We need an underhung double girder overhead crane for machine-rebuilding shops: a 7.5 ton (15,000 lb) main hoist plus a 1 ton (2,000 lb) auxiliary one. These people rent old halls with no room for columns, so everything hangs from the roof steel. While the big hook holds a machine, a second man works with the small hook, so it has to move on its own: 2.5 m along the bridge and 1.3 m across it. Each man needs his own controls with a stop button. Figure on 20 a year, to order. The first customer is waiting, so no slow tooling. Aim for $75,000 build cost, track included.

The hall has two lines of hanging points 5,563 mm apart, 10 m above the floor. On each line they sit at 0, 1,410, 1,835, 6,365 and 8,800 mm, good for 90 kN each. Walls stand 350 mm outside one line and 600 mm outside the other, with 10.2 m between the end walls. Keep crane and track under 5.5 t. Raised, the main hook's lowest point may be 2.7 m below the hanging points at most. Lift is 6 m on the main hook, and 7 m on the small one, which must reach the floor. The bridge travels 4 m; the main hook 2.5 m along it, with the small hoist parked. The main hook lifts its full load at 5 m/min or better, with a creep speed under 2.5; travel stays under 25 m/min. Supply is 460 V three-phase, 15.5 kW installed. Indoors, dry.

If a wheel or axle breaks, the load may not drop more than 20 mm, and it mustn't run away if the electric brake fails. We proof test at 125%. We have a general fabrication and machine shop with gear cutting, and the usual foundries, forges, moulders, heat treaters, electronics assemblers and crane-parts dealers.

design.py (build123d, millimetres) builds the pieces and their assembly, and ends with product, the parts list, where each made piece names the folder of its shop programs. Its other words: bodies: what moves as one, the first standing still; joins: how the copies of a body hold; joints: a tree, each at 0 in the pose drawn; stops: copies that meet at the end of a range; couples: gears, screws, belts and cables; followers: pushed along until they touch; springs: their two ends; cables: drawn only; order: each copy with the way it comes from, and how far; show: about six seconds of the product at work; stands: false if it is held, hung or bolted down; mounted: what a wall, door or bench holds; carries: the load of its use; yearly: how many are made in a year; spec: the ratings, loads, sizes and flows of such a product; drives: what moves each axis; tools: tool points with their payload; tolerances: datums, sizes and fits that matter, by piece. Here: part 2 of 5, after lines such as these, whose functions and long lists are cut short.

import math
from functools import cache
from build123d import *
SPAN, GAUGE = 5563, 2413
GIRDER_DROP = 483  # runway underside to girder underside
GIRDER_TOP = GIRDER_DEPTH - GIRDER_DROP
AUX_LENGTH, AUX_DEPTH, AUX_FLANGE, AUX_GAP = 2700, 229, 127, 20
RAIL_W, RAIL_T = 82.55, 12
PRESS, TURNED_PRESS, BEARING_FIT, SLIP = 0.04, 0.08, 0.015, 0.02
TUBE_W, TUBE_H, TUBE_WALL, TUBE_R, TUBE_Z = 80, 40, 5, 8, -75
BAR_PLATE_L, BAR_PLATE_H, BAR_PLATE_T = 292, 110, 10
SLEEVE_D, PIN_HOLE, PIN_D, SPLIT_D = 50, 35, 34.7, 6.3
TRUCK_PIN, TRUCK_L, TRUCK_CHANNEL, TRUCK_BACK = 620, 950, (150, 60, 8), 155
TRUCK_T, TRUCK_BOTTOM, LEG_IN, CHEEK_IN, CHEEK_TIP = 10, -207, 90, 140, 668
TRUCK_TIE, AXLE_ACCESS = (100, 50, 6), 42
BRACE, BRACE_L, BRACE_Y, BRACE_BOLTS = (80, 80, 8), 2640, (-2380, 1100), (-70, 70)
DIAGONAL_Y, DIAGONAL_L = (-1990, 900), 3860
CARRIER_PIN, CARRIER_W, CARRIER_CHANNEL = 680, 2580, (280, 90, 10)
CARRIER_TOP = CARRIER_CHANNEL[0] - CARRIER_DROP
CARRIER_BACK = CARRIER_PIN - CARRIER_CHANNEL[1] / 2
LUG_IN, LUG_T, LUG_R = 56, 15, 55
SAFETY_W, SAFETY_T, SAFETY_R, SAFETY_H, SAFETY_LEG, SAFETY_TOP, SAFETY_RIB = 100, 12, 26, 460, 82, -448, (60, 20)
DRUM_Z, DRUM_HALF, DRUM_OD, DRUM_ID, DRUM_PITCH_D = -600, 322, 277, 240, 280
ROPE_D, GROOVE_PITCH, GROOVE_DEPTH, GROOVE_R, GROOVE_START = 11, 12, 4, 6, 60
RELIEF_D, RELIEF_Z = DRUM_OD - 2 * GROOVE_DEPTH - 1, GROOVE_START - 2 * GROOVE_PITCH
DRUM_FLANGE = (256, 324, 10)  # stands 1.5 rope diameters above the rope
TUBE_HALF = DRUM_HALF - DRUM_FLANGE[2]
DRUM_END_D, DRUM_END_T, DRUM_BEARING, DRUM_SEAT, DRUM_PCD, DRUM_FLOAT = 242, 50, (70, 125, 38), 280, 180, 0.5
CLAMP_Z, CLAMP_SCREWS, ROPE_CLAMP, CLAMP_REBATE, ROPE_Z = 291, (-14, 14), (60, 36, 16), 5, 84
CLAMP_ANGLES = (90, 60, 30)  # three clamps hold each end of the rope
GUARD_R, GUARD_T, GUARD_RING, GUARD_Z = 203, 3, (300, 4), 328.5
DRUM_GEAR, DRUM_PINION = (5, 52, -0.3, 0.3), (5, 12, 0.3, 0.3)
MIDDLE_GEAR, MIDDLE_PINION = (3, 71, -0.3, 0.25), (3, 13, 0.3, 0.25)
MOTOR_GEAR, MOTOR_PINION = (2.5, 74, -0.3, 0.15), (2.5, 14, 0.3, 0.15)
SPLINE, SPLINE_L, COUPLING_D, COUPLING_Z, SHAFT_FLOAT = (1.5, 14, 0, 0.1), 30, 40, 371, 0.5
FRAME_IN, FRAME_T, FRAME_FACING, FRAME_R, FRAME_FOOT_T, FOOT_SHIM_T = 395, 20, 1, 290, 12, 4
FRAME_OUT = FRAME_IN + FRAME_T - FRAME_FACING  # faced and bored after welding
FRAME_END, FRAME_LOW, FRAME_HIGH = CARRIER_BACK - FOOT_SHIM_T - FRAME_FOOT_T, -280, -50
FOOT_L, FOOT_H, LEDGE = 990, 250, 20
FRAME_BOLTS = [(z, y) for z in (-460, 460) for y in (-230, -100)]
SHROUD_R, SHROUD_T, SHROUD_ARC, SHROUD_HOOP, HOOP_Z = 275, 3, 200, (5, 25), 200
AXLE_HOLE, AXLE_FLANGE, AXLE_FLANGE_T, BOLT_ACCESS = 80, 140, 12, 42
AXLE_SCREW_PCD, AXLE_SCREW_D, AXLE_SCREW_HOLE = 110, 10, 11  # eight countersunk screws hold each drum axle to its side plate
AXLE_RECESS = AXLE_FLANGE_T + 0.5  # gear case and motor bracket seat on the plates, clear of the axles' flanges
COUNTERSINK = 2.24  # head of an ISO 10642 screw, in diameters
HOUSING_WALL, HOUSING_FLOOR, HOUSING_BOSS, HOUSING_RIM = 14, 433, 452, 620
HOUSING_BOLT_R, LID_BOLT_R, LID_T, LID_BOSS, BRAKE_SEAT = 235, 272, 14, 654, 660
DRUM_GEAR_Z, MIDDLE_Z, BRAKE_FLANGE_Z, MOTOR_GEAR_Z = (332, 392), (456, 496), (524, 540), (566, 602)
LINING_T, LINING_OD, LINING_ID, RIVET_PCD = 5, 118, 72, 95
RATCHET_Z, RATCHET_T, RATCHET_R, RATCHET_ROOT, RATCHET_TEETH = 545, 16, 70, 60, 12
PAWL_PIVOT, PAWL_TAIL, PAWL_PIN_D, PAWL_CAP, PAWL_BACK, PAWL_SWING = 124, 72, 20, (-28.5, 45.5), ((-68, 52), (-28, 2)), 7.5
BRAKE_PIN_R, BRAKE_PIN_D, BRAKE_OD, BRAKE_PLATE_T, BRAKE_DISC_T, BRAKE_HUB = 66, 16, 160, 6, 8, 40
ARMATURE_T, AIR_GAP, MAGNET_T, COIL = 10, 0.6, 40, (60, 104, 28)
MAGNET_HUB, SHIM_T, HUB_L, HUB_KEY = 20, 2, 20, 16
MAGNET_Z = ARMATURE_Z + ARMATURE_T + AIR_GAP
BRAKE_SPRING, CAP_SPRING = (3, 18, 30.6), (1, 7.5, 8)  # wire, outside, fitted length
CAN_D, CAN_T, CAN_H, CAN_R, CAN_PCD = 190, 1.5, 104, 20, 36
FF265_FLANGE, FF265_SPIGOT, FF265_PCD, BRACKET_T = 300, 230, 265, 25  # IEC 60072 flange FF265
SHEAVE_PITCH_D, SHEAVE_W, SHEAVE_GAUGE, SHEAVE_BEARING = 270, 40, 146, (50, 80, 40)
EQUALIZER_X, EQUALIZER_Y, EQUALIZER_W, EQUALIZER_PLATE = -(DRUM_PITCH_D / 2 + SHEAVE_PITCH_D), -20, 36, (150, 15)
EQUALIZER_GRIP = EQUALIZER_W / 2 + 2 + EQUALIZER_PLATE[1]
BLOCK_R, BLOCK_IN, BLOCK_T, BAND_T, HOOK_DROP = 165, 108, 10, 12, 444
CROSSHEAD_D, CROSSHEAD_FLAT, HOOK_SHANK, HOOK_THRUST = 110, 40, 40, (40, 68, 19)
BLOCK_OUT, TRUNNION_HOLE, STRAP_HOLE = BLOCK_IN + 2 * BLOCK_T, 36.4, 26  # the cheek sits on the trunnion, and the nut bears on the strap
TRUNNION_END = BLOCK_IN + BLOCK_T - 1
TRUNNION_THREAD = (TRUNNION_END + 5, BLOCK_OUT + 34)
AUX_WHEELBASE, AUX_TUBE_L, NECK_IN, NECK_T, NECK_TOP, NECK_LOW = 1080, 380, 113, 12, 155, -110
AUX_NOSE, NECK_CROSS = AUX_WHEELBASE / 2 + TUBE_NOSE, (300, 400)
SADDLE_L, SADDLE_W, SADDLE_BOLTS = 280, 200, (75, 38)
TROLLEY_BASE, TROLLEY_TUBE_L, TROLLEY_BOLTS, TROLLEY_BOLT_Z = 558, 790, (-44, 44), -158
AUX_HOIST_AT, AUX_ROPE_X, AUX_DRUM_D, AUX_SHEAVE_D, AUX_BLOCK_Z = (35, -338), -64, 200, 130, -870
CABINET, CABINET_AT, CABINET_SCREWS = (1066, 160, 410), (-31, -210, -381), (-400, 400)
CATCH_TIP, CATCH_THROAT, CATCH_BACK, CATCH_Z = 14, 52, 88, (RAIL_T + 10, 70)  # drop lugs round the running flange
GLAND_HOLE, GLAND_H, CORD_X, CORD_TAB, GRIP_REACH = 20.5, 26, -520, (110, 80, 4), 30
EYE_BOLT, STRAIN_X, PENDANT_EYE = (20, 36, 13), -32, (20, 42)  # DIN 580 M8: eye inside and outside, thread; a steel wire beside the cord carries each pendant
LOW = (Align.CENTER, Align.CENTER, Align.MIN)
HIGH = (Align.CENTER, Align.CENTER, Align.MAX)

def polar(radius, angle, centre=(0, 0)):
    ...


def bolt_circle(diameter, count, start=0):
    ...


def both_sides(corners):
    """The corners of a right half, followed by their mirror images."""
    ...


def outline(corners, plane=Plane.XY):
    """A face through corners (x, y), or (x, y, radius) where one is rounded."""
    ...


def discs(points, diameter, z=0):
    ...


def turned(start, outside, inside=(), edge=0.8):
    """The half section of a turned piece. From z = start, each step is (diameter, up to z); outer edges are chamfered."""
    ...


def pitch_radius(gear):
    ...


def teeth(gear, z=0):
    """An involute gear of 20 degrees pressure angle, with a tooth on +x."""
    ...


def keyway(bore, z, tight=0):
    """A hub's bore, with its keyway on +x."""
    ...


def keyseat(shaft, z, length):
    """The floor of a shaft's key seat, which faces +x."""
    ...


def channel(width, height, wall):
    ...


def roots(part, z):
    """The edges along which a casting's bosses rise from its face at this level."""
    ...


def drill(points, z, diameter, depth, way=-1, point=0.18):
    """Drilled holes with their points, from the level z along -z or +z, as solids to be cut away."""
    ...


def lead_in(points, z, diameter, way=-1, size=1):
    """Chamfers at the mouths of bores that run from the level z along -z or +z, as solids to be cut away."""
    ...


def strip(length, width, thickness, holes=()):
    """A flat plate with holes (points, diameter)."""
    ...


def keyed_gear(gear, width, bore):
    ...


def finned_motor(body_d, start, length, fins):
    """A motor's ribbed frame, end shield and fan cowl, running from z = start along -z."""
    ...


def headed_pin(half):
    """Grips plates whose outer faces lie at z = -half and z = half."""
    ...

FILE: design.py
def make_drop_lug():
    """Reaches over the runway's flange, and catches the truck if a wheel or axle breaks"""
    low, high, under = GIRDER_TOP + 10, GIRDER_TOP + TRUCK_CHANNEL[0] - 10, RAIL_T + 10
    with BuildPart() as part:
        extrude(outline([(TRUCK_BACK, low), (TRUCK_BACK, high), (100, high, 10), (20, under + 40, 5), (20, under, 3), (60, under, 10), (100, low, 5)]), LUG_T)
    return part.part


def make_truck_leg():
    with BuildPart() as part:
        toe, top = TRUCK_BACK + TRUCK_CHANNEL[1], GIRDER_TOP + TRUCK_CHANNEL[0]
        extrude(outline([(LEG_IN, TRUCK_BOTTOM, 3), (toe, TRUCK_BOTTOM, 3), (toe, top, 3), (LEG_IN, top, 3)]), TRUCK_T)
    return part.part


def make_truck_cheek():
    root = TRUCK_L / 2 + TRUCK_T
    with BuildPart() as part:
        extrude(outline([(root, TRUCK_BOTTOM), (CHEEK_TIP, TRUCK_BOTTOM, 3), (CHEEK_TIP, -45, 5), (root + 30, 114, 5), (root, 114)]), TRUCK_T)
        with Locations((TRUCK_PIN, TUBE_Z)):
            Hole(PIN_HOLE / 2, TRUCK_T)
    return part.part


def make_truck_tie():
    with BuildPart() as part:
        extrude(Plane.YZ * channel(*TRUCK_TIE), CHEEK_IN, both=True)
    return part.part


def brace(length, holes=()):
    width, height, wall = BRACE
    with BuildPart() as part:
        extrude(outline([(0, 0), (width, 0), (width, wall), (wall, wall), (wall, height), (0, height)], Plane.YZ), length / 2, both=True)
        for x in holes:
            with Locations((x, width * 0.55)):
                Hole(18 / 2, wall + 1)
    return part.part


def make_cross_brace():
    return brace(BRACE_L, [s * GAUGE / 2 + x for s in (-1, 1) for x in BRACE_BOLTS])


def make_diagonal_brace():
    return brace(DIAGONAL_L)


# ================================================================ Main carrier
def make_carrier_beam():
    """Along x; its back is z = 0 and y is up."""
    with BuildPart() as part:
        extrude(Plane.YZ * channel(*CARRIER_CHANNEL), CARRIER_W / 2, both=True)
        with Locations(*((x, y + DRUM_Z - CARRIER_TOP + CARRIER_CHANNEL[0] / 2) for x, y in FRAME_BOLTS)):
            Hole(22 / 2, CARRIER_CHANNEL[2] + 1)
    return part.part


def make_carrier_side():
    with BuildPart() as part:
        extrude(Plane.YZ * channel(*CARRIER_CHANNEL), CARRIER_BACK, both=True)
    return part.part


def make_carrier_lug():
    """Hangs on a load bar's pin at the origin, and reaches round the beam's top flange to stiffen it."""
    depth, flange, wall = CARRIER_CHANNEL
    top, toe, back = CARRIER_TOP + GIRDER_DROP - TUBE_Z, flange / 2, -flange / 2
    with BuildPart() as part:
        corners = [(back, top), (toe, top), (toe, top - wall), (back + wall + 8, top - wall), (back + wall, top - wall - 8), (back + wall, top - depth + wall + 8),
                   (back + wall + 8, top - depth + wall), (toe, top - depth + wall), (toe + 25, top - depth + 50, 10), (toe + 25, top + 20, 20), (toe, LUG_R - 10, 35), (back, LUG_R - 10, 35)]
        extrude(outline(corners), LUG_T)
        Hole(PIN_HOLE / 2, LUG_T)
    return part.part


def bent_angle(leg, foot, width, thickness, inner):
    """A strip bent square at the origin: its leg runs along +y and its foot along +x."""
    with BuildPart() as part:
        extrude(outline([(0, 0, inner + thickness), (foot, 0), (foot, thickness), (thickness, thickness, inner), (thickness, leg), (0, leg)]), width / 2, both=True)
    return part.part


def make_safety_lug():
    """Reaches over a girder's flange, and catches the carrier if a wheel or axle breaks."""
    return bent_angle(SAFETY_H, SAFETY_LEG, SAFETY_W, SAFETY_T, SAFETY_R)


def make_safety_rib():
    """Welded round the lug's back, it takes the bending"""
    depth, thickness = SAFETY_RIB
    corners = [(SAFETY_LEG, 0), (0, 0, SAFETY_R + SAFETY_T), (0, SAFETY_H), (-15, SAFETY_H), (-depth, SAFETY_TOP - CARRIER_TOP), (-depth, -depth, depth), (30, -depth, 20), (SAFETY_LEG, -depth / 2)]
    with BuildPart() as part:
        extrude(outline(corners), thickness)
    return part.part


# ================================================================ Auxiliary bridge and trolley
def make_gooseneck():
    """Rises beside a girder, so that the auxiliary beam passes just under the rail."""
    end, under = NECK_CROSS[1] + NECK_T, NECK_T - AUX_GAP
    with BuildPart() as part:
        extrude(outline(both_sides([(185, under, 20), (285, NECK_LOW, 30), (end, NECK_LOW), (end, -5), (355, -5, 40), (235, NECK_TOP, 110)])), NECK_T)
    return part.part


def make_neck_plate():
    with BuildPart() as part:
        with BuildSketch():
            with Locations((0, (NECK_LOW - 12) / 2)):
                Rectangle(2 * NECK_IN, -NECK_LOW - 12)
            with Locations((0, TUBE_Z - 0.3)):  # the plate rests on the tube
                RectangleRounded(TUBE_W + 0.6, TUBE_H + 0.6, TUBE_R, mode=Mode.SUBTRACT)
        extrude(amount=NECK_T)
    return part.part


def make_saddle():
    return strip(SADDLE_L, SADDLE_W, NECK_T, [([(a * SADDLE_BOLTS[0], b * SADDLE_BOLTS[1]) for a in (-1, 1) for b in (-1, 1)], 13.5)])


def catch(back):
    """The corners of a drop lug's jaw, from its back over the rail's flange to its throat."""
    under, top = CATCH_Z
    return [(back, top, 10), (40, top, 10), (CATCH_TIP, under + 22, 5), (CATCH_TIP, under, 3), (CATCH_THROAT, under, 8)]


def make_aux_drop_lug():
    """Stands on the saddle, against a gooseneck."""
    foot = NECK_T - AUX_GAP
    with BuildPart() as part:
        extrude(outline([(NECK_IN, foot), *catch(NECK_IN), (CATCH_THROAT, foot)]), LUG_T)
    return part.part


def make_trolley_drop_lug():
    """Stands across the trolley's tube, and passes under the rail."""
    foot = TUBE_Z + TUBE_H / 2
    with BuildPart() as part:
        extrude(outline(both_sides([(CATCH_BACK, foot, 30), *catch(CATCH_BACK), (CATCH_THROAT, foot + CATCH_BACK - CATCH_THROAT, 8)])), LUG_T)
    return part.part


def make_trolley_hanger():
    with BuildPart() as part:
        extrude(outline(both_sides([(125, TROLLEY_BOLT_Z - 26, 10), (125, TROLLEY_BOLT_Z + 5, 10), (80, -110, 10), (80, TUBE_Z + 6, 5)])), BAR_PLATE_T)
        with Locations(*((x, TROLLEY_BOLT_Z) for x in TROLLEY_BOLTS)):
            Hole(17 / 2, BAR_PLATE_T)
    return part.part


# ================================================================ Main hoist: frame and drum
LOAD_SHAFT = (0, -pitch_radius(MOTOR_GEAR) - pitch_radius(MOTOR_PINION))
PINION_R, MIDDLE_CENTRES = pitch_radius(DRUM_GEAR) + pitch_radius(DRUM_PINION), pitch_radius(MIDDLE_GEAR) + pitch_radius(MIDDLE_PINION)
PINION_ANGLE = math.degrees(math.acos((PINION_R**2 + LOAD_SHAFT[1] ** 2 - MIDDLE_CENTRES**2) / (-2 * PINION_R * LOAD_SHAFT[1])))
PINION_TIMING = -0.01  # degrees; with this, two like pinions and two like gears all bear at once
PINION_SHAFTS = [polar(PINION_R, -90 + side * (PINION_ANGLE + PINION_TIMING)) for side in (-1, 1)]
PAWL_AT = (0, LOAD_SHAFT[1] - PAWL_PIVOT)
PAWL_EDGE = Vector(PAWL_BACK[1]) - Vector(PAWL_BACK[0])
PAWL_STOP_AT = tuple(Vector(PAWL_AT) + Vector(PAWL_BACK[0]) + PAWL_EDGE * 0.6 + PAWL_EDGE.normalized().rotate(Axis.Z, -90) * 4)[:2]
HOUSING_BOLTS = [polar(HOUSING_BOLT_R, a) for a in (0, 60, 120, 180, 240, 300)]
LID_BOLTS = bolt_circle(2 * LID_BOLT_R, 8, 22.5)
LID_DOWELS = bolt_circle(2 * LID_BOLT_R, 2)
LID_PLUGS = [(0, 200), (0, -260), (-205, -130)]  # filler and breather, drain at the bottom of the sump, oil level
BRAKE_PINS, BRAKE_SPRINGS = bolt_circle(2 * BRAKE_PIN_R, 3, 90), bolt_circle(2 * BRAKE_PIN_R, 3, 10) + bolt_circle(2 * BRAKE_PIN_R, 3, 50)
COIL_LEAD = (sum(COIL[:2]) / 4, 0)
MOTOR_BOLTS, AXLE_SCREWS = bolt_circle(FF265_PCD, 4, 45), bolt_circle(AXLE_SCREW_PCD, 8, 22.5)
PINION_BEARING, PINION_END_BEARING, LOAD_BEARING, LOAD_END_BEARING, INPUT_BEARING = (50, 90, 28), (35, 80, 21), (30, 62, 16), (25, 62, 17), (25, 52, 15)
PINION_SEAL, INPUT_SEAL, PINION_WASHER, PINION_LIP = (60, 80, 8), (25, 47, 7), (50, 62, 3), 82
PINION_Z, MIDDLE_BORE, LEAD_CORRECTION = (DRUM_GEAR_Z[0] - 1, DRUM_GEAR_Z[1] + 2), 48, -0.04  # degrees of helix, which the shaft's bending takes out again at two thirds of the rated load
PINION_BEARING_Z = PINION_Z[1] + PINION_WASHER[2]
PINION_RECESS = PINION_BEARING_Z + PINION_BEARING[2]
PINION_SEAL_Z = PINION_RECESS + 3
ANVIL_WAY, BORE_CAP = LOAD_BEARING[1] - 8, (62, 8)  # the load brake's bore goes through for the press's anvil, and a standard sealing cap closes it
BORE_CAP_SEAT = FRAME_OUT + BORE_CAP[1] + 1
LIMIT_SHAFT, LIMIT_FLANGE, LIMIT_CASE, LIMIT_WAY, LIMIT_PINS = PINION_SHAFTS[1], (108, 6), (70, 70, 110), 34, [(-10, 0), (10, 0)]
LIMIT_SCREWS = [polar(47, 90 * k, LIMIT_SHAFT) for k in range(4)]
END_BEARING_Z, DRUM_SPIGOT = HOUSING_RIM + 2, DRUM_BEARING[1] - 0.1
END_PLAY = 0.5  # behind each bearing in the cover
PAWL_Z, PAWL_T, CAP_L = BRAKE_FLANGE_Z[1] + 3, 20, (MOTOR_GEAR_Z[0] - BRAKE_FLANGE_Z[1] - CAP_SPRING[2]) / 2
PAWL_BOSS = PAWL_Z - 0.5
SWITCH_SCREWS, SWITCH_Y, SWITCH_FLANGE = (23, 87), -33, 6
PLUNGER_Z, PLUNGER_REACH, PLUNGER_STROKE = 28, 155, 40  # the raised block pushes it in by 15
GUARD_Y = -56
ROPE_GUARDS = [(s * (SHEAVE_GAUGE + ROPE_D + 13) / 2, GUARD_Y) for s in (-1, 1)]
BRAKE_PIN_THREADS = [(BRAKE_SEAT - 20, BRAKE_SEAT - 4), (MAGNET_Z + MAGNET_T - 10, MAGNET_Z + MAGNET_T + 18)]


def hoist_plate(holes, faced):
    with BuildPart() as part:
        with BuildSketch():
            with BuildLine():
                crown = polar(FRAME_R, 58)
                Polyline((-crown[0], crown[1]), (-FRAME_END, FRAME_HIGH), (-FRAME_END, FRAME_LOW), (FRAME_END, FRAME_LOW), (FRAME_END, FRAME_HIGH), crown)
                ThreePointArc(crown, (0, FRAME_R), (-crown[0], crown[1]))
            make_face()
            for points, diameter in [([(0, 0)], AXLE_HOLE), (AXLE_SCREWS, AXLE_SCREW_D), *holes]:
                with Locations(*points):
                    Circle(diameter / 2, mode=Mode.SUBTRACT)
        extrude(amount=FRAME_T)
        extrude(discs([(0, 0)], faced, FRAME_T), -FRAME_FACING, mode=Mode.SUBTRACT)
        add(lead_in([(0, 0)], FRAME_T - FRAME_FACING, AXLE_HOLE), mode=Mode.SUBTRACT)
    return part.part


def make_gear_side_plate():
    """The drum pinions' bearings sit in it, close behind their teeth, and locate the gear case."""
    with BuildPart() as part:
        add(hoist_plate([(PINION_SHAFTS, PINION_LIP), (HOUSING_BOLTS, 18)], 2 * FRAME_R + 12))
        extrude(discs(PINION_SHAFTS, PINION_BEARING[1], PINION_BEARING_Z - FRAME_IN), FRAME_T, mode=Mode.SUBTRACT)
        add(lead_in(PINION_SHAFTS, FRAME_OUT - FRAME_IN, PINION_BEARING[1]), mode=Mode.SUBTRACT)
    return part.part


def make_motor_side_plate():
    """A socket on a long extension reaches the gear case's bolts through it."""
    return hoist_plate([(MOTOR_BOLTS, 12), (HOUSING_BOLTS, BOLT_ACCESS)], FF265_FLANGE)


FOOT_MIDDLE = (FRAME_LOW + FRAME_HIGH) / 2


def make_hoist_foot():
    return strip(FOOT_L, FOOT_H, FRAME_FOOT_T, [([(x, y - FOOT_MIDDLE) for x, y in FRAME_BOLTS], 22)])


def make_foot_shim():
    """Fills the gap that the two weldments leave; where it is not 4, a thinner or thicker sheet is taken."""
    return strip(70, FOOT_H, FOOT_SHIM_T, [([(0, y - FOOT_MIDDLE) for _, y in FRAME_BOLTS[:2]], 22)])


def make_foot_ledge():
    """Welded behind a carrier beam; the hoist stands on it."""
    with BuildPart() as part:
        Box(FOOT_L, LEDGE, LEDGE)
    return part.part


def make_equalizer_plate():
    return strip(2 * FRAME_IN, *EQUALIZER_PLATE, [([(0, 0)], PIN_HOLE), ([(x, SWITCH_Y) for x in SWITCH_SCREWS], 6), (ROPE_GUARDS, 12)])


def rolled_band(radius, thickness, start, sweep, width):
    with BuildPart() as part:
        with BuildSketch(Plane.XZ.rotated((0, 0, start))):
            with Locations((radius, 0)):
                Rectangle(thickness, width, align=(Align.MIN, Align.CENTER))
        revolve(axis=Axis.Z, revolution_arc=sweep)
    return part.part


def make_drum_shroud():
    return rolled_band(SHROUD_R, SHROUD_T, 90 - SHROUD_ARC / 2, SHROUD_ARC, 2 * FRAME_IN)


def make_shroud_hoop():
    return rolled_band(SHROUD_R + SHROUD_T, SHROUD_HOOP[0], 90 - SHROUD_ARC / 2, SHROUD_ARC, SHROUD_HOOP[1])


def make_gear_guard():
    """Closes the drum gear and its pinions in with their grease; the nipple's hole is underneath."""
    with BuildPart() as part:
        add(rolled_band(GUARD_R, GUARD_T, 90 + BAND_GAP / 2, 360 - BAND_GAP, FRAME_IN - GUARD_Z))
        with Locations(Plane.XZ.offset(GUARD_R)):
            Hole(6 / 2, GUARD_T + 1)
    return part.part


def make_guard_ring():
    """Runs close behind the drum's flange."""
    return ring(GUARD_RING[0], 2 * (GUARD_R + GUARD_T), GUARD_RING[1])


def make_grease_nipple():
    with BuildPart() as part:
        add(hexagon(7, 3))
        revolve(turned(-5, [(6, 1), (4.6, 6), (6.5, 10.5)], [(2, 10.5)], edge=1), Axis.Z)
    return part.part


def helical_grooves(section, lead, start, count, step, lefthand=False):
    """One turn of a groove whose section lies on +x at z = start, and its copies at each step along z."""
    turn = Solid.sweep(section, Edge.make_helix(lead, lead, section.center().X, (0, 0, start), lefthand=lefthand), is_frenet=True)
    return [turn.moved(Location((0, 0, k * step))) for k in range(count)]


def clamp_seats(angle):
    """Where a clamp lies on the last wrap at each end of the drum: z points out, and y toward the rope."""
    z = CLAMP_Z + (CLAMP_ANGLES[0] - angle) / 360 * GROOVE_PITCH
    return [Plane((*polar(DRUM_OD / 2, angle), s * z), x_dir=polar(s, angle - 90), z_dir=polar(1, angle)) for s in (-1, 1)]


def make_drum_tube():
    """Grooved left and right hand, so that the hook rises plumb."""
    radius, seat, start = DRUM_OD / 2, DRUM_HALF - DRUM_END_T, GROOVE_START - GROOVE_PITCH / 2
    with BuildSketch(Plane.XZ) as groove:
        with Locations((radius - GROOVE_DEPTH + GROOVE_R, start)):
            Circle(GROOVE_R)
        with Locations((radius + 1, start)):
            Rectangle(2 * GROOVE_R, 3 * GROOVE_R, align=(Align.MIN, Align.CENTER), mode=Mode.SUBTRACT)
    with BuildPart() as part:
        outside = [(DRUM_OD, -GROOVE_START), (RELIEF_D, -RELIEF_Z), (DRUM_OD, RELIEF_Z), (RELIEF_D, GROOVE_START), (DRUM_OD, TUBE_HALF)]
        revolve(turned(-TUBE_HALF, outside, [(DRUM_END_D, -seat), (DRUM_ID, seat), (DRUM_END_D, TUBE_HALF)], edge=0), Axis.Z)
        turns = helical_grooves(groove.sketch.face(), GROOVE_PITCH, start, math.ceil((TUBE_HALF - start) / GROOVE_PITCH) + 1, GROOVE_PITCH, lefthand=True)
        turns += [turn.mirror(Plane.XY) for turn in turns]
        for alternate in (turns[::2], turns[1::2]):
            add(alternate, mode=Mode.SUBTRACT, clean=False)
        tapped = [clamp.location * Pos(x, 0, 1) for angle in CLAMP_ANGLES for clamp in clamp_seats(angle) for x in CLAMP_SCREWS]
        add([Solid.make_cylinder(10 / 2, 30, -Plane(place)) for place in tapped], mode=Mode.SUBTRACT, clean=False)
    return part.part


def make_drum_flange():
    """Keeps a slack rope on the drum; welded on when the bearing seats are finished."""
    return ring(*DRUM_FLANGE)


def drum_end_blank(seat):
    with BuildPart() as part:
        revolve(turned(DRUM_HALF - DRUM_END_T, [(DRUM_END_D - 0.1, DRUM_HALF)], [(112, DRUM_SEAT), (seat, DRUM_HALF)]), Axis.Z)
    return part.part


def make_drum_end():
    with BuildPart() as part:
        add(drum_end_blank(DRUM_BEARING[1] - PRESS))
        with Locations(*bolt_circle(DRUM_PCD, 8, 22.5)):
            Hole(16 / 2, DRUM_HALF + 1)
    return part.part


def make_rope_clamp():
    """Its rebate squeezes the rope's last wrap."""
    with BuildPart() as part:
        add(strip(*ROPE_CLAMP, [([(x, 0) for x in CLAMP_SCREWS], 11)]))
        with Locations((0, ROPE_CLAMP[1] / 2, 0)):
            Box(ROPE_CLAMP[0], 2 * ROPE_D, CLAMP_REBATE, align=LOW, mode=Mode.SUBTRACT)
    return part.part


def make_drum_gear():
    start, end = DRUM_GEAR_Z
    with BuildPart() as part:
        extrude(teeth(DRUM_GEAR, start), end - start)
        revolve(turned(DRUM_SEAT + DRUM_BEARING[2], [(DRUM_SPIGOT, DRUM_HALF), (220, start + 2)]), Axis.Z)
        extrude(discs([(0, 0)], 96, DRUM_SEAT), end - DRUM_SEAT, mode=Mode.SUBTRACT)
        extrude(discs([(0, 0)], DRUM_PCD + 30, end), -17, mode=Mode.SUBTRACT)  # for the screws' heads
        with Locations(*bolt_circle(DRUM_PCD, 8, 22.5)):
            Hole(17.5 / 2, end)
    return part.part

def make_drum_axle():
    """Hollow, for the drive shaft; its flange is screwed to the side plate, and centres the gear case or the motor bracket."""
    with BuildPart() as part:
        steps = [(DRUM_BEARING[0] - SLIP, DRUM_SEAT + DRUM_BEARING[2] + DRUM_FLOAT), (AXLE_HOLE - 0.05, FRAME_OUT), (AXLE_FLANGE - 0.05, FRAME_OUT + AXLE_FLANGE_T)]
        revolve(turned(DRUM_SEAT - 2, steps, [(48, FRAME_OUT + AXLE_FLANGE_T)]), Axis.Z)
        with Locations(*raised(AXLE_SCREWS, FRAME_OUT + AXLE_FLANGE_T)):
            CounterSinkHole(AXLE_SCREW_HOLE / 2, COUNTERSINK * AXLE_SCREW_D / 2, AXLE_FLANGE_T, counter_sink_angle=90)
    return part.part


def make_motor_bracket():
    with BuildPart() as part:
        revolve(turned(0, [(FF265_FLANGE - 6, BRACKET_T)], [(AXLE_FLANGE, AXLE_RECESS), (60, BRACKET_T - 5), (FF265_SPIGOT, BRACKET_T)]), Axis.Z)
        with Locations(*MOTOR_BOLTS):
            Hole(13.5 / 2, BRACKET_T + 1)
    return part.part


HOIST_TERMINALS = (0, 190, -170)


def make_hoist_motor():
    with BuildPart() as part:
        revolve(turned(-50, [(190, -14), (FF265_FLANGE, 0), (FF265_SPIGOT - 0.05, 4)]), Axis.Z)
        add(finned_motor(270, -50, 400, 36))
        with BuildSketch(Plane.XZ.offset(-HOIST_TERMINALS[1])):  # terminal box
            with Locations(HOIST_TERMINALS[::2]):
                RectangleRounded(130, 130, 12)
        extrude(amount=80)
        with Locations(*MOTOR_BOLTS):
            Hole(14.5 / 2, 14)
        revolve(turned(-394.3, [(45.2, -300), (132, -110), (45.2, 4)], edge=0), Axis.Z, mode=Mode.SUBTRACT)
    return part.part


def make_hoist_motor_rotor():
    tip = FRAME_OUT + BRACKET_T - COUPLING_Z - SHAFT_FLOAT
    with BuildPart() as part:
        revolve(turned(-394, [(45, -299.7), (131, -110.3), (45, 8), (28, tip - SPLINE_L)]), Axis.Z)
        extrude(teeth(SPLINE, tip - SPLINE_L), SPLINE_L)
    return part.part


def make_drive_shaft():
    end, neck = COUPLING_Z, 17
    with BuildPart() as part:
        revolve(turned(-end, [(neck, SPLINE_L + 14 - end), (25, end - SPLINE_L - 14), (neck, end)]), Axis.Z)
        for z in (-end, end - SPLINE_L):
            extrude(teeth(SPLINE, z), SPLINE_L)
    return part.part


def spline_bore():
    """The corners of the couplings' broached bore."""
    count, flank = SPLINE[1], [(10.05, 7.4), (10.5, 6.7), (11.3, 4.75), (12.1, 2.25)]  # radius and half angle of a tooth space
    space = [(r, -a) for r, a in flank] + flank[::-1]
    return [polar(r, 360 * k / count + a) for k in range(count) for r, a in space]


def make_coupling():
    with BuildPart() as part:
        revolve(turned(-SPLINE_L + 2, [(COUPLING_D, SPLINE_L - 2)]), Axis.Z)
        extrude(outline(spline_bore()), SPLINE_L, both=True, mode=Mode.SUBTRACT)
        for way in (-1, 1):
            add(lead_in([(0, 0)], -way * (SPLINE_L - 2), 20, way, size=2.5), mode=Mode.SUBTRACT)
        with Locations(Plane.YZ.shift_origin((0, 0, -15)).offset(COUPLING_D / 2)):
            Hole(6 / 2, 12)
    return part.part


# ================================================================ Main hoist: gear case and gearing
CASE_LEAD_INS = [  # places, level, diameter, and the way into the seat
    (PINION_SHAFTS, FRAME_OUT, PINION_BEARING[1], 1), (PINION_SHAFTS, PINION_RECESS, PINION_SEAL[1], 1), ([(0, 0)], FRAME_OUT, AXLE_FLANGE, 1),
    ([(0, 0)], FRAME_OUT + AXLE_RECESS, INPUT_SEAL[1], 1), ([LOAD_SHAFT], FRAME_OUT, BORE_CAP[0], 1),
    ([(0, 0)], HOUSING_BOSS, INPUT_BEARING[1], -1), ([LOAD_SHAFT], HOUSING_BOSS, LOAD_BEARING[1], -1),
]
COVER_SEATS = [(PINION_SHAFTS, PINION_END_BEARING), ([LOAD_SHAFT], LOAD_END_BEARING), ([(0, 0)], INPUT_BEARING)]


def hoist_case_casting():
    inside = FRAME_R - HOUSING_WALL
    with BuildPart() as part:
        extrude(discs([(0, 0)], 2 * FRAME_R + 7, FRAME_OUT), HOUSING_RIM - FRAME_OUT, taper=1)
        extrude(discs([(0, 0)], 2 * inside + 4, HOUSING_RIM), HOUSING_FLOOR - HOUSING_RIM, taper=1, mode=Mode.SUBTRACT)
        extrude(discs(LID_BOLTS + LID_DOWELS, 31, HOUSING_FLOOR), HOUSING_RIM - HOUSING_FLOOR, taper=1)
        for points, diameter in ((PINION_SHAFTS, 118), ([LOAD_SHAFT], 88), ([(0, 0)], 80), (HOUSING_BOLTS, 38)):
            extrude(discs(points, diameter, HOUSING_FLOOR), HOUSING_BOSS - HOUSING_FLOOR, taper=3)
        for point, diameter in ((PAWL_AT, 44), (PAWL_STOP_AT, 26)):
            extrude(discs([point], diameter, HOUSING_FLOOR), PAWL_BOSS - HOUSING_FLOOR, taper=1)
        fillet(roots(part, HOUSING_FLOOR), 3)
    return part.part


def make_hoist_gear_case():
    """The drum pinions pass out through its back wall; everything else runs in oil."""
    with BuildPart() as part:
        add(hoist_case_casting())
        extrude(discs([(0, 0)], AXLE_FLANGE, FRAME_OUT), AXLE_RECESS, mode=Mode.SUBTRACT)
        for diameter, end in ((PINION_BEARING[1], PINION_RECESS), (PINION_SEAL[1], PINION_SEAL_Z + PINION_SEAL[2]), (PINION_SEAL[0] + 10, HOUSING_BOSS)):
            extrude(discs(PINION_SHAFTS, diameter, FRAME_OUT), end - FRAME_OUT, mode=Mode.SUBTRACT)
        extrude(discs([(0, 0)], INPUT_SEAL[1], FRAME_OUT), HOUSING_BOSS - FRAME_OUT, mode=Mode.SUBTRACT)
        for point, bearing in (((0, 0), INPUT_BEARING), (LOAD_SHAFT, LOAD_BEARING)):
            extrude(discs([point], bearing[1], HOUSING_BOSS), -bearing[2], mode=Mode.SUBTRACT)
        for diameter, end in ((BORE_CAP[0], BORE_CAP_SEAT), (ANVIL_WAY, HOUSING_BOSS)):
            extrude(discs([LOAD_SHAFT], diameter, FRAME_OUT), end - FRAME_OUT, mode=Mode.SUBTRACT)
        for points, z, diameter, way in CASE_LEAD_INS:
            add(lead_in(points, z, diameter, way), mode=Mode.SUBTRACT)
        extrude(discs(HOUSING_BOLTS, 16, FRAME_OUT), HOUSING_BOSS - FRAME_OUT, mode=Mode.SUBTRACT)  # the bolts go in with thread sealant
        add(drill(LID_BOLTS, HOUSING_RIM, 12, 32, point=0.3), mode=Mode.SUBTRACT)
        extrude(discs(LID_DOWELS, 10, HOUSING_RIM), -18, mode=Mode.SUBTRACT)
        extrude(discs([PAWL_AT], PAWL_PIN_D, PAWL_BOSS), -36, mode=Mode.SUBTRACT)
        extrude(discs([PAWL_STOP_AT], 8, PAWL_BOSS), -18, mode=Mode.SUBTRACT)
    return part.part


def hoist_cover_casting():
    top = HOUSING_RIM + LID_T
    with BuildPart() as part:
        extrude(discs([(0, 0)], 2 * FRAME_R, HOUSING_RIM), LID_T, taper=3)
        for points, diameter, height in ((PINION_SHAFTS, 112, LID_BOSS), ([LOAD_SHAFT], 92, LID_BOSS - 3), ([(0, 0)], CAN_D - 2, BRAKE_SEAT), (LID_PLUGS, 40, top + 6)):
            extrude(discs(points, diameter, top), height - top, taper=4)
        fillet(roots(part, top), 3)
    return part.part


def make_hoist_gear_cover():
    with BuildPart() as part:
        add(hoist_cover_casting())
        for points, bearing in COVER_SEATS:
            extrude(discs(points, bearing[1], HOUSING_RIM), bearing[2] + 2 + END_PLAY, mode=Mode.SUBTRACT)
            extrude(discs(points, bearing[1] - 8, HOUSING_RIM), bearing[2] + 4, mode=Mode.SUBTRACT)
            add(lead_in(points, HOUSING_RIM, bearing[1], way=1), mode=Mode.SUBTRACT)
        for points, diameter in (([(0, 0)], INPUT_SEAL[1]), ([LIMIT_SHAFT], LIMIT_WAY), (LID_BOLTS, 14.5), (LID_DOWELS, 10), (LID_PLUGS, 20)):
            extrude(discs(points, diameter, HOUSING_RIM), BRAKE_SEAT - HOUSING_RIM, mode=Mode.SUBTRACT)
        add(lead_in([(0, 0)], BRAKE_SEAT, INPUT_SEAL[1]), mode=Mode.SUBTRACT)
        add(drill(BRAKE_PINS, BRAKE_SEAT, 12, 26, point=0.3), mode=Mode.SUBTRACT)
        add(drill(LIMIT_SCREWS, LID_BOSS, 6, 15, point=0.3), mode=Mode.SUBTRACT)
    return part.part


def make_drum_pinion():
    """The holes in its end turn the geared limit switch."""
    (start, end), tail = PINION_Z, END_BEARING_Z + PINION_END_BEARING[2]
    with BuildPart() as part:
        steps = [(PINION_BEARING[0] + BEARING_FIT, MIDDLE_Z[0]), (MIDDLE_BORE + PRESS, MIDDLE_Z[1] + 2), (MIDDLE_BORE - 1, END_BEARING_Z), (PINION_END_BEARING[0] + BEARING_FIT, tail)]
        revolve(turned(start, steps), Axis.Z)
        extrude(teeth(DRUM_PINION, start), end - start)
        extrude(keyseat(MIDDLE_BORE, sum(MIDDLE_Z) / 2, 36), 9, mode=Mode.SUBTRACT)
        add(drill(LIMIT_PINS, tail, 6, 10, point=0.3), mode=Mode.SUBTRACT)
    return part.part


def make_pinion_spacer():
    """Pressed on between bearing and gear; the oil seal runs on it."""
    length = MIDDLE_Z[0] - PINION_RECESS
    with BuildPart() as part:
        revolve(turned(0, [(PINION_SEAL[0], length)], [(PINION_BEARING[0] - SLIP, length)], edge=1.5), Axis.Z)
    return part.part


def make_geared_limit():
    """Counts the pinion's turns, and stops lowering with two wraps left on the drum. Its flange is z = 0."""
    flange, thickness = LIMIT_FLANGE
    with BuildPart() as part:
        Cylinder(flange / 2, thickness, align=LOW)
        with BuildSketch():
            RectangleRounded(*LIMIT_CASE[:2], 8)
        extrude(amount=LIMIT_CASE[2])
        with Locations((0, 0, LIMIT_CASE[2])):  # cable gland
            Cylinder(10, 18, align=LOW)
        with Locations(*((x - LIMIT_SHAFT[0], y - LIMIT_SHAFT[1]) for x, y in LIMIT_SCREWS)):
            Hole(6.6 / 2, thickness + 1)
        revolve(turned(0, [(12.1, 19.8), (24.2, 30.2)], edge=0), Axis.Z, mode=Mode.SUBTRACT)
    return part.part


def make_geared_limit_shaft():
    with BuildPart() as part:
        revolve(turned(-8, [(LIMIT_WAY - 4, -2), (12, 20), (24, 30)], edge=0.5), Axis.Z)
        extrude(discs(LIMIT_PINS, 5.8, -8), -11)
    return part.part


def make_intermediate_gear():
    return keyed_gear(MIDDLE_GEAR, MIDDLE_Z[1] - MIDDLE_Z[0], MIDDLE_BORE)


LOAD_THREAD, LOAD_PITCH, LOAD_LEAD = 32, 3, 15  # Tr 32 x 15 P3, right hand: at 9 degrees it does not lock itself
THREAD_DEPTH, THREAD_TIP, THREAD_ANGLE, THREAD_Z = 1.75, 1.1, 30, (583, MOTOR_GEAR_Z[1])
JOURNAL_D, JOURNAL_PLAY, JOURNAL_Z, COLLAR_SEAT = 35, 0.06, (RATCHET_Z + RATCHET_T + 1.5, 577), 28
COLLAR_Z, COLLAR_D, COLLAR_LUG = (MOTOR_GEAR_Z[1] + 1, MOTOR_GEAR_Z[1] + 16), 48, (42, 14)
DOG_AT, DOG_D, DOG_DEPTH = polar(34, -36), 10, 14  # the gear backs off 15 degrees, or 0.6 mm, until its dog meets the collar's lug


def load_thread(root, way):
    """The grooves of the load brake's thread; from their root they open outward (1) or inward (-1)."""
    depth, start = THREAD_DEPTH + 0.2, THREAD_Z[0] - LOAD_LEAD - LOAD_PITCH * (way > 0) / 2
    mouth = THREAD_TIP / 2 + depth * math.tan(math.radians(THREAD_ANGLE / 2))
    corners = [(root, start - THREAD_TIP / 2), (root + way * depth, start - mouth), (root + way * depth, start + mouth), (root, start + THREAD_TIP / 2)]
    return helical_grooves(outline(corners, Plane.XZ).face(), LOAD_LEAD, start, math.ceil((THREAD_Z[1] - start) / LOAD_PITCH) + 1, LOAD_PITCH)


def make_load_brake_shaft():
    """The load screws the motor gear along the thread, against the ratchet and the flange."""
    with BuildPart() as screw:
        revolve(turned(JOURNAL_Z[1], [(COLLAR_SEAT, THREAD_Z[0]), (LOAD_THREAD, THREAD_Z[1])], edge=0), Axis.Z)
        for groove in load_thread(LOAD_THREAD / 2 - THREAD_DEPTH, 1):
            add(groove, mode=Mode.SUBTRACT, clean=False)
    with BuildPart() as part:
        steps = [(LOAD_BEARING[0] + BEARING_FIT, HOUSING_BOSS), (33, BRAKE_FLANGE_Z[0] - 5), (46, BRAKE_FLANGE_Z[0]), (36 + TURNED_PRESS, BRAKE_FLANGE_Z[1]), (JOURNAL_D, JOURNAL_Z[1]),
                 (COLLAR_SEAT, END_BEARING_Z), (LOAD_END_BEARING[0] + BEARING_FIT, END_BEARING_Z + LOAD_END_BEARING[2])]
        revolve(turned(HOUSING_BOSS - LOAD_BEARING[2], steps, edge=0.5), Axis.Z)
        extrude(teeth(MIDDLE_PINION, MIDDLE_Z[0] - 1), MIDDLE_Z[1] - MIDDLE_Z[0] + 2)
        extrude(keyseat(36, sum(BRAKE_FLANGE_Z) / 2 + 0.5, 14), 8, mode=Mode.SUBTRACT)
        with Locations(Plane.XZ.shift_origin((0, 0, sum(COLLAR_Z) / 2))):
            Hole(6 / 2, 20)
        add(screw.part, clean=False)
    return part.part


def make_brake_flange():
    start, end = BRAKE_FLANGE_Z
    with BuildPart() as part:
        revolve(turned(start, [(186, end)], [(36, end)]), Axis.Z)
        extrude(keyway(36, start), end - start, mode=Mode.SUBTRACT)
    return part.part


def make_ratchet():
    pitch = 360 / RATCHET_TEETH
    with BuildPart() as part:
        corners = [c for k in range(RATCHET_TEETH) for c in (polar(RATCHET_R, k * pitch - 3), polar(RATCHET_R, k * pitch), (*polar(RATCHET_ROOT, k * pitch), 1))]
        extrude(outline(corners), RATCHET_T)
        Hole(45 / 2, RATCHET_T)
        with Locations(*bolt_circle(RIVET_PCD, 4, 15)):
            Hole(4.1 / 2, RATCHET_T)
    return part.part


def make_ratchet_bush():
    """Flush with the ratchet, so that the motor gear's hub stays clear of it until the linings are worn out."""
    with BuildPart() as part:
        revolve(turned(0, [(45 + TURNED_PRESS, RATCHET_T)], [(JOURNAL_D + 0.15, RATCHET_T)], edge=0.5), Axis.Z)
    return part.part


def make_brake_lining():
    with BuildPart() as part:
        add(ring(LINING_ID, LINING_OD, LINING_T))
        with Locations(*((x, y, LINING_T) for x, y in bolt_circle(RIVET_PCD, 4, 15))):
            CounterBoreHole(4.1 / 2, 9 / 2, 3, LINING_T)
    return part.part


def make_lining_rivet():
    grip = RATCHET_T + 2 * (LINING_T - 3)
    with BuildPart() as part:
        revolve(turned(-grip - 2, [(7, -grip), (4, 0), (7, 2)], edge=0.6), Axis.Z)
    return part.part


def make_motor_gear():
    """Runs on the shaft's journal, and is screwed along by its thread."""
    (start, end), core = MOTOR_GEAR_Z, LOAD_THREAD - LOAD_PITCH
    with BuildPart() as part:
        extrude(teeth(MOTOR_GEAR, start), end - start)
        extrude(discs([(0, 0)], 50, JOURNAL_Z[0]), start - JOURNAL_Z[0])
        revolve(turned(JOURNAL_Z[0], [(JOURNAL_D + JOURNAL_PLAY, THREAD_Z[0]), (core, end)], edge=0), Axis.Z, mode=Mode.SUBTRACT)
        add(lead_in([(0, 0)], JOURNAL_Z[0], JOURNAL_D + JOURNAL_PLAY, way=1, size=0.6), mode=Mode.SUBTRACT)
        add(drill([DOG_AT], end, DOG_D, DOG_DEPTH, point=0.3), mode=Mode.SUBTRACT)
        for groove in load_thread(core / 2 + THREAD_DEPTH, -1):
            add(groove, mode=Mode.SUBTRACT, clean=False)
    return part.part


def make_retaining_collar():
    """Its lug takes the gear's dog, so that the motor can drive an empty hook down."""
    start, end = COLLAR_Z
    with BuildPart() as part:
        with BuildSketch():
            Circle(COLLAR_D / 2)
            Rectangle(*COLLAR_LUG, align=(Align.MIN, Align.CENTER))
            Circle((COLLAR_SEAT + 0.05) / 2, mode=Mode.SUBTRACT)
        extrude(amount=end - start)
        with Locations(Plane.XZ.shift_origin((0, 0, (end - start) / 2))):
            Hole(6 / 2, COLLAR_D)
    return part.part


def make_pawl():
    """About its pivot, with the ratchet's centre on +y; drawn released. Its tail outweighs its arm, so that it also falls in by itself."""
    centre = (0, PAWL_PIVOT)
    corners = [(PAWL_TAIL, -16, 10), (PAWL_TAIL, 22, 10), (16, 22, 14), (*polar(78, 264, centre), 10), (*polar(77, 246, centre), 10), (*polar(82, 234, centre), 10), polar(RATCHET_R + 2.4, 222, centre), polar(84, 223, centre),
               (*PAWL_BACK[0], 6), PAWL_BACK[1], (-14, -16, 12)]
    with BuildPart() as part:
        extrude(outline(corners), PAWL_T)
        Hole((PAWL_PIN_D + 0.1) / 2, PAWL_T)
        with Locations(PAWL_CAP):
            Hole(8.1 / 2, PAWL_T)
    return part.part


def make_pawl_cap():
    """One rubs on the brake flange and one on the motor gear, which swing the pawl in for lowering and out for lifting."""
    with BuildPart() as part:
        revolve(turned(0, [(8, CAP_L)], edge=0.5), Axis.Z)
    return part.part


def make_pawl_pin():
    with BuildPart() as part:
        revolve(turned(PAWL_BOSS - 32, [(PAWL_PIN_D + PRESS, PAWL_Z + PAWL_T + 0.5), (28, HOUSING_RIM - 0.5)]), Axis.Z)
    return part.part


def make_motor_pinion():
    start, journal, hub = COUPLING_Z + SHAFT_FLOAT, INPUT_BEARING[0] + BEARING_FIT, BRAKE_SEAT + BRAKE_PLATE_T
    with BuildPart() as part:
        steps = [(17, start + SPLINE_L + 14), (journal, HOUSING_BOSS), (29, END_BEARING_Z), (journal, hub), (22 + PRESS, hub + HUB_L)]
        revolve(turned(start, steps), Axis.Z)
        extrude(teeth(SPLINE, start), SPLINE_L)
        extrude(teeth(MOTOR_PINION, MOTOR_GEAR_Z[0] - 1), MOTOR_GEAR_Z[1] - MOTOR_GEAR_Z[0] + 2)
        extrude(keyseat(22, hub + HUB_L / 2, HUB_KEY), 6, mode=Mode.SUBTRACT)
    return part.part


# ================================================================ Main hoist: motor brake
def make_brake_hub():
    with BuildPart() as part:
        with BuildSketch():
            Rectangle(BRAKE_HUB, BRAKE_HUB)
        extrude(amount=HUB_L)
        extrude(keyway(22, 0), HUB_L, mode=Mode.SUBTRACT)
    return part.part


def make_friction_disc():
    with BuildPart() as part:
        with BuildSketch():
            Circle(110 / 2)
            Rectangle(BRAKE_HUB + 0.2, BRAKE_HUB + 0.2, mode=Mode.SUBTRACT)
        extrude(amount=BRAKE_DISC_T)
    return part.part


def brake_plate(thickness, bore):
    with BuildPart() as part:
        add(ring(bore, BRAKE_OD + 8, thickness))
        with Locations(*BRAKE_PINS):
            Hole((BRAKE_PIN_D + 0.5) / 2, thickness)
    return part.part


def make_brake_plate():
    return brake_plate(BRAKE_PLATE_T, 62)


def make_brake_armature():
    return brake_plate(ARMATURE_T, 0)


def make_brake_pin():
    """Screwed into the cover. The shim on its shoulder is peeled to keep the air gap as the discs wear."""
    foot, tip = BRAKE_PIN_THREADS
    with BuildPart() as part:
        revolve(turned(foot[0], [(12, foot[1]), (9.5, BRAKE_SEAT), (BRAKE_PIN_D, MAGNET_Z - SHIM_T), (12, tip[1])]), Axis.Z)
    return part.part


def make_magnet_pot():
    inner, outer, depth = COIL
    with BuildPart() as part:
        revolve(turned(0, [(BRAKE_OD, MAGNET_T), (50, MAGNET_T + MAGNET_HUB)]), Axis.Z)
        add(ring(inner, outer, depth), mode=Mode.SUBTRACT)
        extrude(discs(BRAKE_SPRINGS, BRAKE_SPRING[1] + 2), BRAKE_SPRING[2] - AIR_GAP, mode=Mode.SUBTRACT)
        with Locations(*BRAKE_PINS):
            Hole(12.5 / 2, MAGNET_T + 1)
        with Locations(COIL_LEAD):
            Hole(8 / 2, MAGNET_T + 1)
        add(drill(bolt_circle(CAN_PCD, 3, 90), MAGNET_T + MAGNET_HUB, 6, 20), mode=Mode.SUBTRACT)
    return part.part


def make_brake_can():
    """Spun; its end lies on the magnet pot's hub at z = 0."""
    radius = CAN_D / 2
    with BuildPart() as part:
        corners = [(0, 0), (radius, 0, CAN_R), (radius, -CAN_H), (radius + CAN_T, -CAN_H), (radius + CAN_T, CAN_T, CAN_R + CAN_T), (0, CAN_T)]
        revolve(outline(corners, Plane.XZ), Axis.Z)
        with Locations(*bolt_circle(CAN_PCD, 3, 90)):
            Hole(6.6 / 2, 3)
        with Locations(COIL_LEAD):
            Hole(GLAND_HOLE / 2, 3)
    return part.part


def spring(size):
    wire, outside, length = size
    return ring(outside - 2 * wire, outside, length)


def make_brake_spring():
    return spring(BRAKE_SPRING)


def make_cap_spring():
    return spring(CAP_SPRING)


def make_limit_switch():
    """Its back is z = 0; the roller plunger points along -y."""
    with BuildPart() as part:
        with BuildSketch():
            RectangleRounded(44, 90, 4)
        extrude(amount=42)
        with BuildSketch():
            RectangleRounded(80, 24, 4)
        extrude(amount=SWITCH_FLANGE)
        with Locations(Plane.XZ.shift_origin((0, 0, PLUNGER_Z))):
            Cylinder(12, 95, align=LOW)
            Cylinder(14.1 / 2, 95, align=LOW, mode=Mode.SUBTRACT)
            with Locations((0, 0, -6)):
                Cylinder(18.2 / 2, PLUNGER_STROKE + 6, align=LOW, mode=Mode.SUBTRACT)
        with Locations(*((x - sum(SWITCH_SCREWS) / 2, 0) for x in SWITCH_SCREWS)):
            Hole(6.6 / 2, SWITCH_FLANGE + 1)
    return part.part


def make_limit_plunger():
    with BuildPart() as part:
        with Locations(Plane.XZ.shift_origin((0, 0, PLUNGER_Z)).offset(PLUNGER_STROKE)):
            Cylinder(18 / 2, 6, align=HIGH)
            Cylinder(14 / 2, PLUNGER_REACH - PLUNGER_STROKE, align=LOW)
        with Locations((0, -PLUNGER_REACH, PLUNGER_Z)):
            Cylinder(11, 10, rotation=(0, 90, 0))
    return part.part


# ================================================================ Reeving and hook block
def sheave(pitch_d, width, bore):
    root, rim, groove = (pitch_d - ROPE_D) / 2, pitch_d / 2 + 13, ROPE_D / 2 + 0.5
    with BuildPart() as part:
        revolve(turned(-width / 2, [(2 * rim, width / 2)], [(bore, width / 2)]), Axis.Z)
        with BuildSketch(Plane.XZ):
            with BuildLine():
                a, b = (polar(groove, angle, (root + groove, 0)) for angle in (110, 250))
                flare = (rim + 1 - a[0]) * math.tan(math.radians(20))
                ThreePointArc(a, (root, 0), b)
                Polyline(b, (rim + 1, b[1] - flare), (rim + 1, a[1] + flare), a)
            make_face()
        revolve(axis=Axis.Z, mode=Mode.SUBTRACT)
    return part.part


def make_block_sheave():
    return sheave(SHEAVE_PITCH_D, SHEAVE_W, SHEAVE_BEARING[1] - PRESS)


def make_equalizer_sheave():
    return sheave(SHEAVE_GAUGE, EQUALIZER_W, 45)


def make_equalizer_bush():
    half = EQUALIZER_W / 2 + 1.5
    with BuildPart() as part:
        revolve(turned(-half, [(45 + TURNED_PRESS, half)], [(PIN_D + 0.2, half)], edge=0.5), Axis.Z)
    return part.part


def make_equalizer_pin():
    return headed_pin(EQUALIZER_GRIP)


def make_crosshead():
    """The hook hangs through its middle, and a sheave runs on each trunnion."""
    inner = (SHEAVE_GAUGE - SHEAVE_W) / 2
    with BuildPart() as part:
        half = [(CROSSHEAD_D, inner - 3), (60, inner), (SHEAVE_BEARING[0] - SLIP, BLOCK_IN - 1), (36, TRUNNION_END), (20, TRUNNION_THREAD[0]), (24, TRUNNION_THREAD[1])]
        steps = [(d, -z) for (d, _), (_, z) in zip(half[:0:-1], half[-2::-1])] + half
        revolve(turned(-half[-1][1], steps), Axis.Z)
        with Locations((0, CROSSHEAD_FLAT, 0)):
            Box(CROSSHEAD_D, CROSSHEAD_D, 2 * inner, align=(Align.CENTER, Align.MIN, Align.CENTER), mode=Mode.SUBTRACT)
        Cylinder((HOOK_SHANK + 2) / 2, 2 * CROSSHEAD_D, rotation=(90, 0, 0), mode=Mode.SUBTRACT)
    return part.part


def make_sheave_spacer():
    with BuildPart() as part:
        length = BLOCK_IN - (SHEAVE_GAUGE + SHEAVE_W) / 2
        revolve(turned(0, [(60, length)], [(SHEAVE_BEARING[0] + 0.2, length)], edge=0.5), Axis.Z)
    return part.part


def make_block_cheek():
    with BuildPart() as part:
        with BuildSketch():
            Circle(BLOCK_R + 4)
            Circle(TRUNNION_HOLE / 2, mode=Mode.SUBTRACT)
        extrude(amount=BLOCK_T)
    return part.part


def make_block_strap():
    with BuildPart() as part:
        extrude(outline(both_sides([(140, -115, 10), (22, 50, 30)])), BLOCK_T)
        Hole(STRAP_HOLE / 2, BLOCK_T)
    return part.part


BAND_GAP, BAND_SLOT, BAND_SLOT_W, HOOK_SLOT = 0.4, (0, 58), 26, (258, 282, 0, 56)  # seam on top; slots in degrees above the axle


def band_slots():
    """From and to in degrees, the middle along z, and the width."""
    low, high = BAND_SLOT
    return [*((start, start + high - low, side * SHEAVE_GAUGE / 2, BAND_SLOT_W) for start in (low, 180 - high) for side in (-1, 1)), HOOK_SLOT]


def make_block_band():
    """Passes the sheaves' rims by less than half the rope's diameter, so that a slack rope stays in its groove."""
    with BuildPart() as part:
        add(rolled_band(BLOCK_R - BAND_T, BAND_T, 90 + BAND_GAP / 2, 360 - BAND_GAP, 2 * BLOCK_IN))
        for start, end, z, width in band_slots():
            add(rolled_band(BLOCK_R - 2 * BAND_T, 3 * BAND_T, start, end - start, width).moved(Location((0, 0, z))), mode=Mode.SUBTRACT)
    return part.part


def thrust_ring(seat):
    bore, outside, width = HOOK_THRUST
    inner, outer, middle = bore / 2 + seat, outside / 2, (bore + outside) / 4
    face, back = (width / 2 - 0.05, 0) if seat else (width / 2, width)
    with BuildPart() as part:
        revolve(outline([(inner, back), (outer, back), (outer, face), (middle + 4, face), (middle + 2, face - 3), (middle - 2, face - 3), (middle - 4, face), (inner, face)], Plane.XZ), Axis.Z)
    return part.part


def make_hook_nut():
    with BuildPart() as part:
        revolve(turned(0, [(66, 36)], [(36, 36)], edge=1.5), Axis.Z)
        with Locations(Plane.YZ.shift_origin((0, 0, 26))):
            Hole(6 / 2, 40)
    return part.part


def hook(size, shank_d, shank_top):
    """A forged hook about the centre of its bowl, opening toward -x; size is the bowl's diameter."""
    bowl = size / 2
    rows = [(45, 0.62, 0.52), (10, 0.70, 0.56), (-30, 0.76, 0.58), (-65, 0.80, 0.58), (-95, 0.80, 0.56), (-125, 0.70, 0.50), (-155, 0.54, 0.42), (-182, 0.38, 0.32)]
    spine = [((0, 1.55 * size), 90, 0.48, 0.48), ((0.03 * size, 1.22 * size), 110, 0.50, 0.48)]
    spine += [(polar(bowl + deep * size / 2, angle), 90 + angle, deep, wide) for angle, deep, wide in rows]
    spine += [((-0.80 * size, 0.26 * size), -62, 0.22, 0.22), ((-0.98 * size, 0.42 * size), -40, 0.12, 0.12)]
    with BuildPart() as part:
        for (x, z), heading, deep, wide in spine:
            across = polar(1, heading - 90)
            with BuildSketch(Plane((x, 0, z), x_dir=(across[0], 0, across[1]), z_dir=(-across[1], 0, across[0]))):
                Ellipse(deep * size / 2, wide * size / 2)
        loft()
        revolve(turned(1.42 * size, [(0.52 * size, 1.62 * size), (shank_d, shank_top)], edge=size / 50), Axis.Z)
        latch = [(-0.12, 1.34), (-0.26, 1.34), (-0.76, 0.28), (-0.70, 0.24)]
        extrude(outline([(x * size, z * size) for x, z in latch], Plane.XZ), 0.07 * size, both=True)
    return part.part


HOOK_SIZE, AUX_HOOK_SIZE = 100, 32
HOOK_BOWL = HOOK_DROP - 1.3 * HOOK_SIZE  # the bowl's centre below the sheaves' axle
HOOK_NUT_Z = HOOK_BOWL + CROSSHEAD_FLAT + HOOK_THRUST[2]


def make_main_hook():
    with BuildPart() as part:
        add(hook(HOOK_SIZE, HOOK_SHANK, HOOK_NUT_Z - 2))
        with Locations((0, 0, HOOK_NUT_Z - 2)):
            Cylinder(36 / 2, 40, align=LOW)
        with Locations(Plane.YZ.shift_origin((0, 0, HOOK_NUT_Z + 26))):
            Hole(6 / 2, 40)
    return part.part


# ================================================================ Auxiliary hoist, bought: x along its beam, z = 0 the rail's underside
CABINET_BACK = CABINET_AT[1] + CABINET[1] / 2
CORD_ENTRY = (CABINET_AT[0] + CABINET[0] / 2 - 85, CABINET_AT[2] - CABINET[2] / 2 + 70)
CABINET_ENTRIES, ENTRY_H = [*((x, -225) for x in (-171, -140, 171, 140)), CORD_ENTRY], 20  # glands in the back pan: x, z
AUX_EYE = (CORD_ENTRY[0] + STRAIN_X, CABINET_BACK, CORD_ENTRY[1] - 40)


def cabinet_screw(x, side):
    """Where a screw goes through the rim of the cover into the back pan."""
    return CABINET_AT[0] + x, CABINET_AT[1] + CABINET[1] / 2 - 8, CABINET_AT[2] + side * CABINET[2] / 2

def make_aux_hoist():
    y, z = AUX_HOIST_AT
    width, depth, height = CABINET
    along = Plane((0, y, z), x_dir=(0, 1, 0), z_dir=(1, 0, 0))
    with BuildPart() as part:
        body = [(232, -470), (250, -330), (236, -215), (268, -190), (250, 130), (284, 160), (270, 330), (190, 420)]  # brake, motor, drum frame, gear case
        revolve(along * turned(-490, body, edge=8), Axis(along.origin, along.z_dir))
        with Locations((0, 0, TROLLEY_BOLT_Z + 22)):  # suspension lug
            Box(170, TUBE_W, 130, align=HIGH)
        with Locations((-400, y + 150, z + 95)):  # geared limit switch
            Box(130, 110, 125)
        with Locations((-390, y, z - 100)):  # the limit lever's counterweight
            Box(16, 12, 170, align=HIGH)
            with Locations(Location((0, 0, -175), (0, -12, 0))):
                Box(150, 40, 52)
        for x in (-260, 230):  # cabinet arms
            with Locations((x, CABINET_AT[1] + depth / 2 - 1, z)):
                Box(50, 170, 150, align=(Align.CENTER, Align.MIN, Align.CENTER))
        with BuildSketch(Plane.XZ.offset(-CABINET_AT[1] - depth / 2)):  # back pan, with its contactors
            with Locations((CABINET_AT[0], CABINET_AT[2])):
                RectangleRounded(width - 5, height - 5, 42)
        extrude(amount=16)
        with Locations(*(Location((x, CABINET_BACK, height), (-90, 0, 0)) for x, height in CABINET_ENTRIES)):
            Cylinder(12, ENTRY_H, align=LOW)
        with Locations(Location(AUX_EYE, (-90, 0, 0))):
            Hole(8 / 2, 16)
        with Locations((CABINET_AT[0], CABINET_AT[1] + depth / 2 - 16, CABINET_AT[2])):
            with Locations(*((x, 0, 0) for x in (-380, -230, -80, 70, 220, 370))):
                Box(110, 95, 150, align=(Align.CENTER, Align.MAX, Align.CENTER))
        with Locations(along):
            with Locations((0, 0, -180)):
                Cylinder(AUX_DRUM_D / 2 + 12, 300, align=LOW, mode=Mode.SUBTRACT)
                with Locations((-50, -100, 0)):
                    Box(130, 200, 300, align=LOW, mode=Mode.SUBTRACT)
            with Locations((0, 0, -210)):
                Cylinder(40.1 / 2, 360, align=LOW, mode=Mode.SUBTRACT)
        with Locations(*((x, 0, TROLLEY_BOLT_Z) for x in TROLLEY_BOLTS)):
            Cylinder(17 / 2, 2 * TUBE_W, rotation=(90, 0, 0), mode=Mode.SUBTRACT)
        with Locations(*(cabinet_screw(x, s) for x in CABINET_SCREWS for s in (-1, 1))):
            Hole(6 / 2, 18)
    return part.part


def make_aux_drum():
    with BuildPart() as part:
        revolve(turned(-209.8, [(40, -176), (AUX_DRUM_D + 16, -168), (AUX_DRUM_D - 6, 108), (AUX_DRUM_D + 16, 116), (40, 149.8)], edge=0), Axis.Z)
    return part.part


def make_aux_cabinet():
    """The hoist's drawn cover, open toward +z."""
    width, depth, height = CABINET
    with BuildPart() as part:
        with BuildSketch():
            RectangleRounded(width, height, 44.5)
        extrude(amount=depth)
        fillet(part.edges().group_by(Axis.Z)[0], 22)
        offset(amount=-2.5, openings=part.faces().sort_by(Axis.Z)[-1])
        with Locations(Plane.XZ):
            with Locations(*((x, depth - 8) for x in CABINET_SCREWS)):
                Hole(6.6 / 2, height)
    return part.part


def make_aux_block():
    """z along the sheave's axle, y up."""
    with BuildPart() as part:
        revolve(turned(-36, [(120, -28), (166, 28), (120, 36)], edge=4), Axis.Z)
        with Locations((0, -88, 0)):
            Box(56, 50, 52)
        extrude(discs([(0, 0)], 26, -42), 84)
        add(rolled_band(AUX_SHEAVE_D / 2 - 4, 30, -5, 190, 14), mode=Mode.SUBTRACT)
        add(rolled_band(AUX_SHEAVE_D / 2 - 4, 8, 180, 180, 8), mode=Mode.SUBTRACT)
        with Locations((0, -113, 0)):
            Cylinder(20.1 / 2, 2 * 40, rotation=(90, 0, 0), mode=Mode.SUBTRACT)
        with Locations((0, -80, 0)):
            Cylinder(32 / 2, 14, rotation=(90, 0, 0), mode=Mode.SUBTRACT)
    return part.part


AUX_BOWL = 165  # the bowl's centre below the sheave's axle
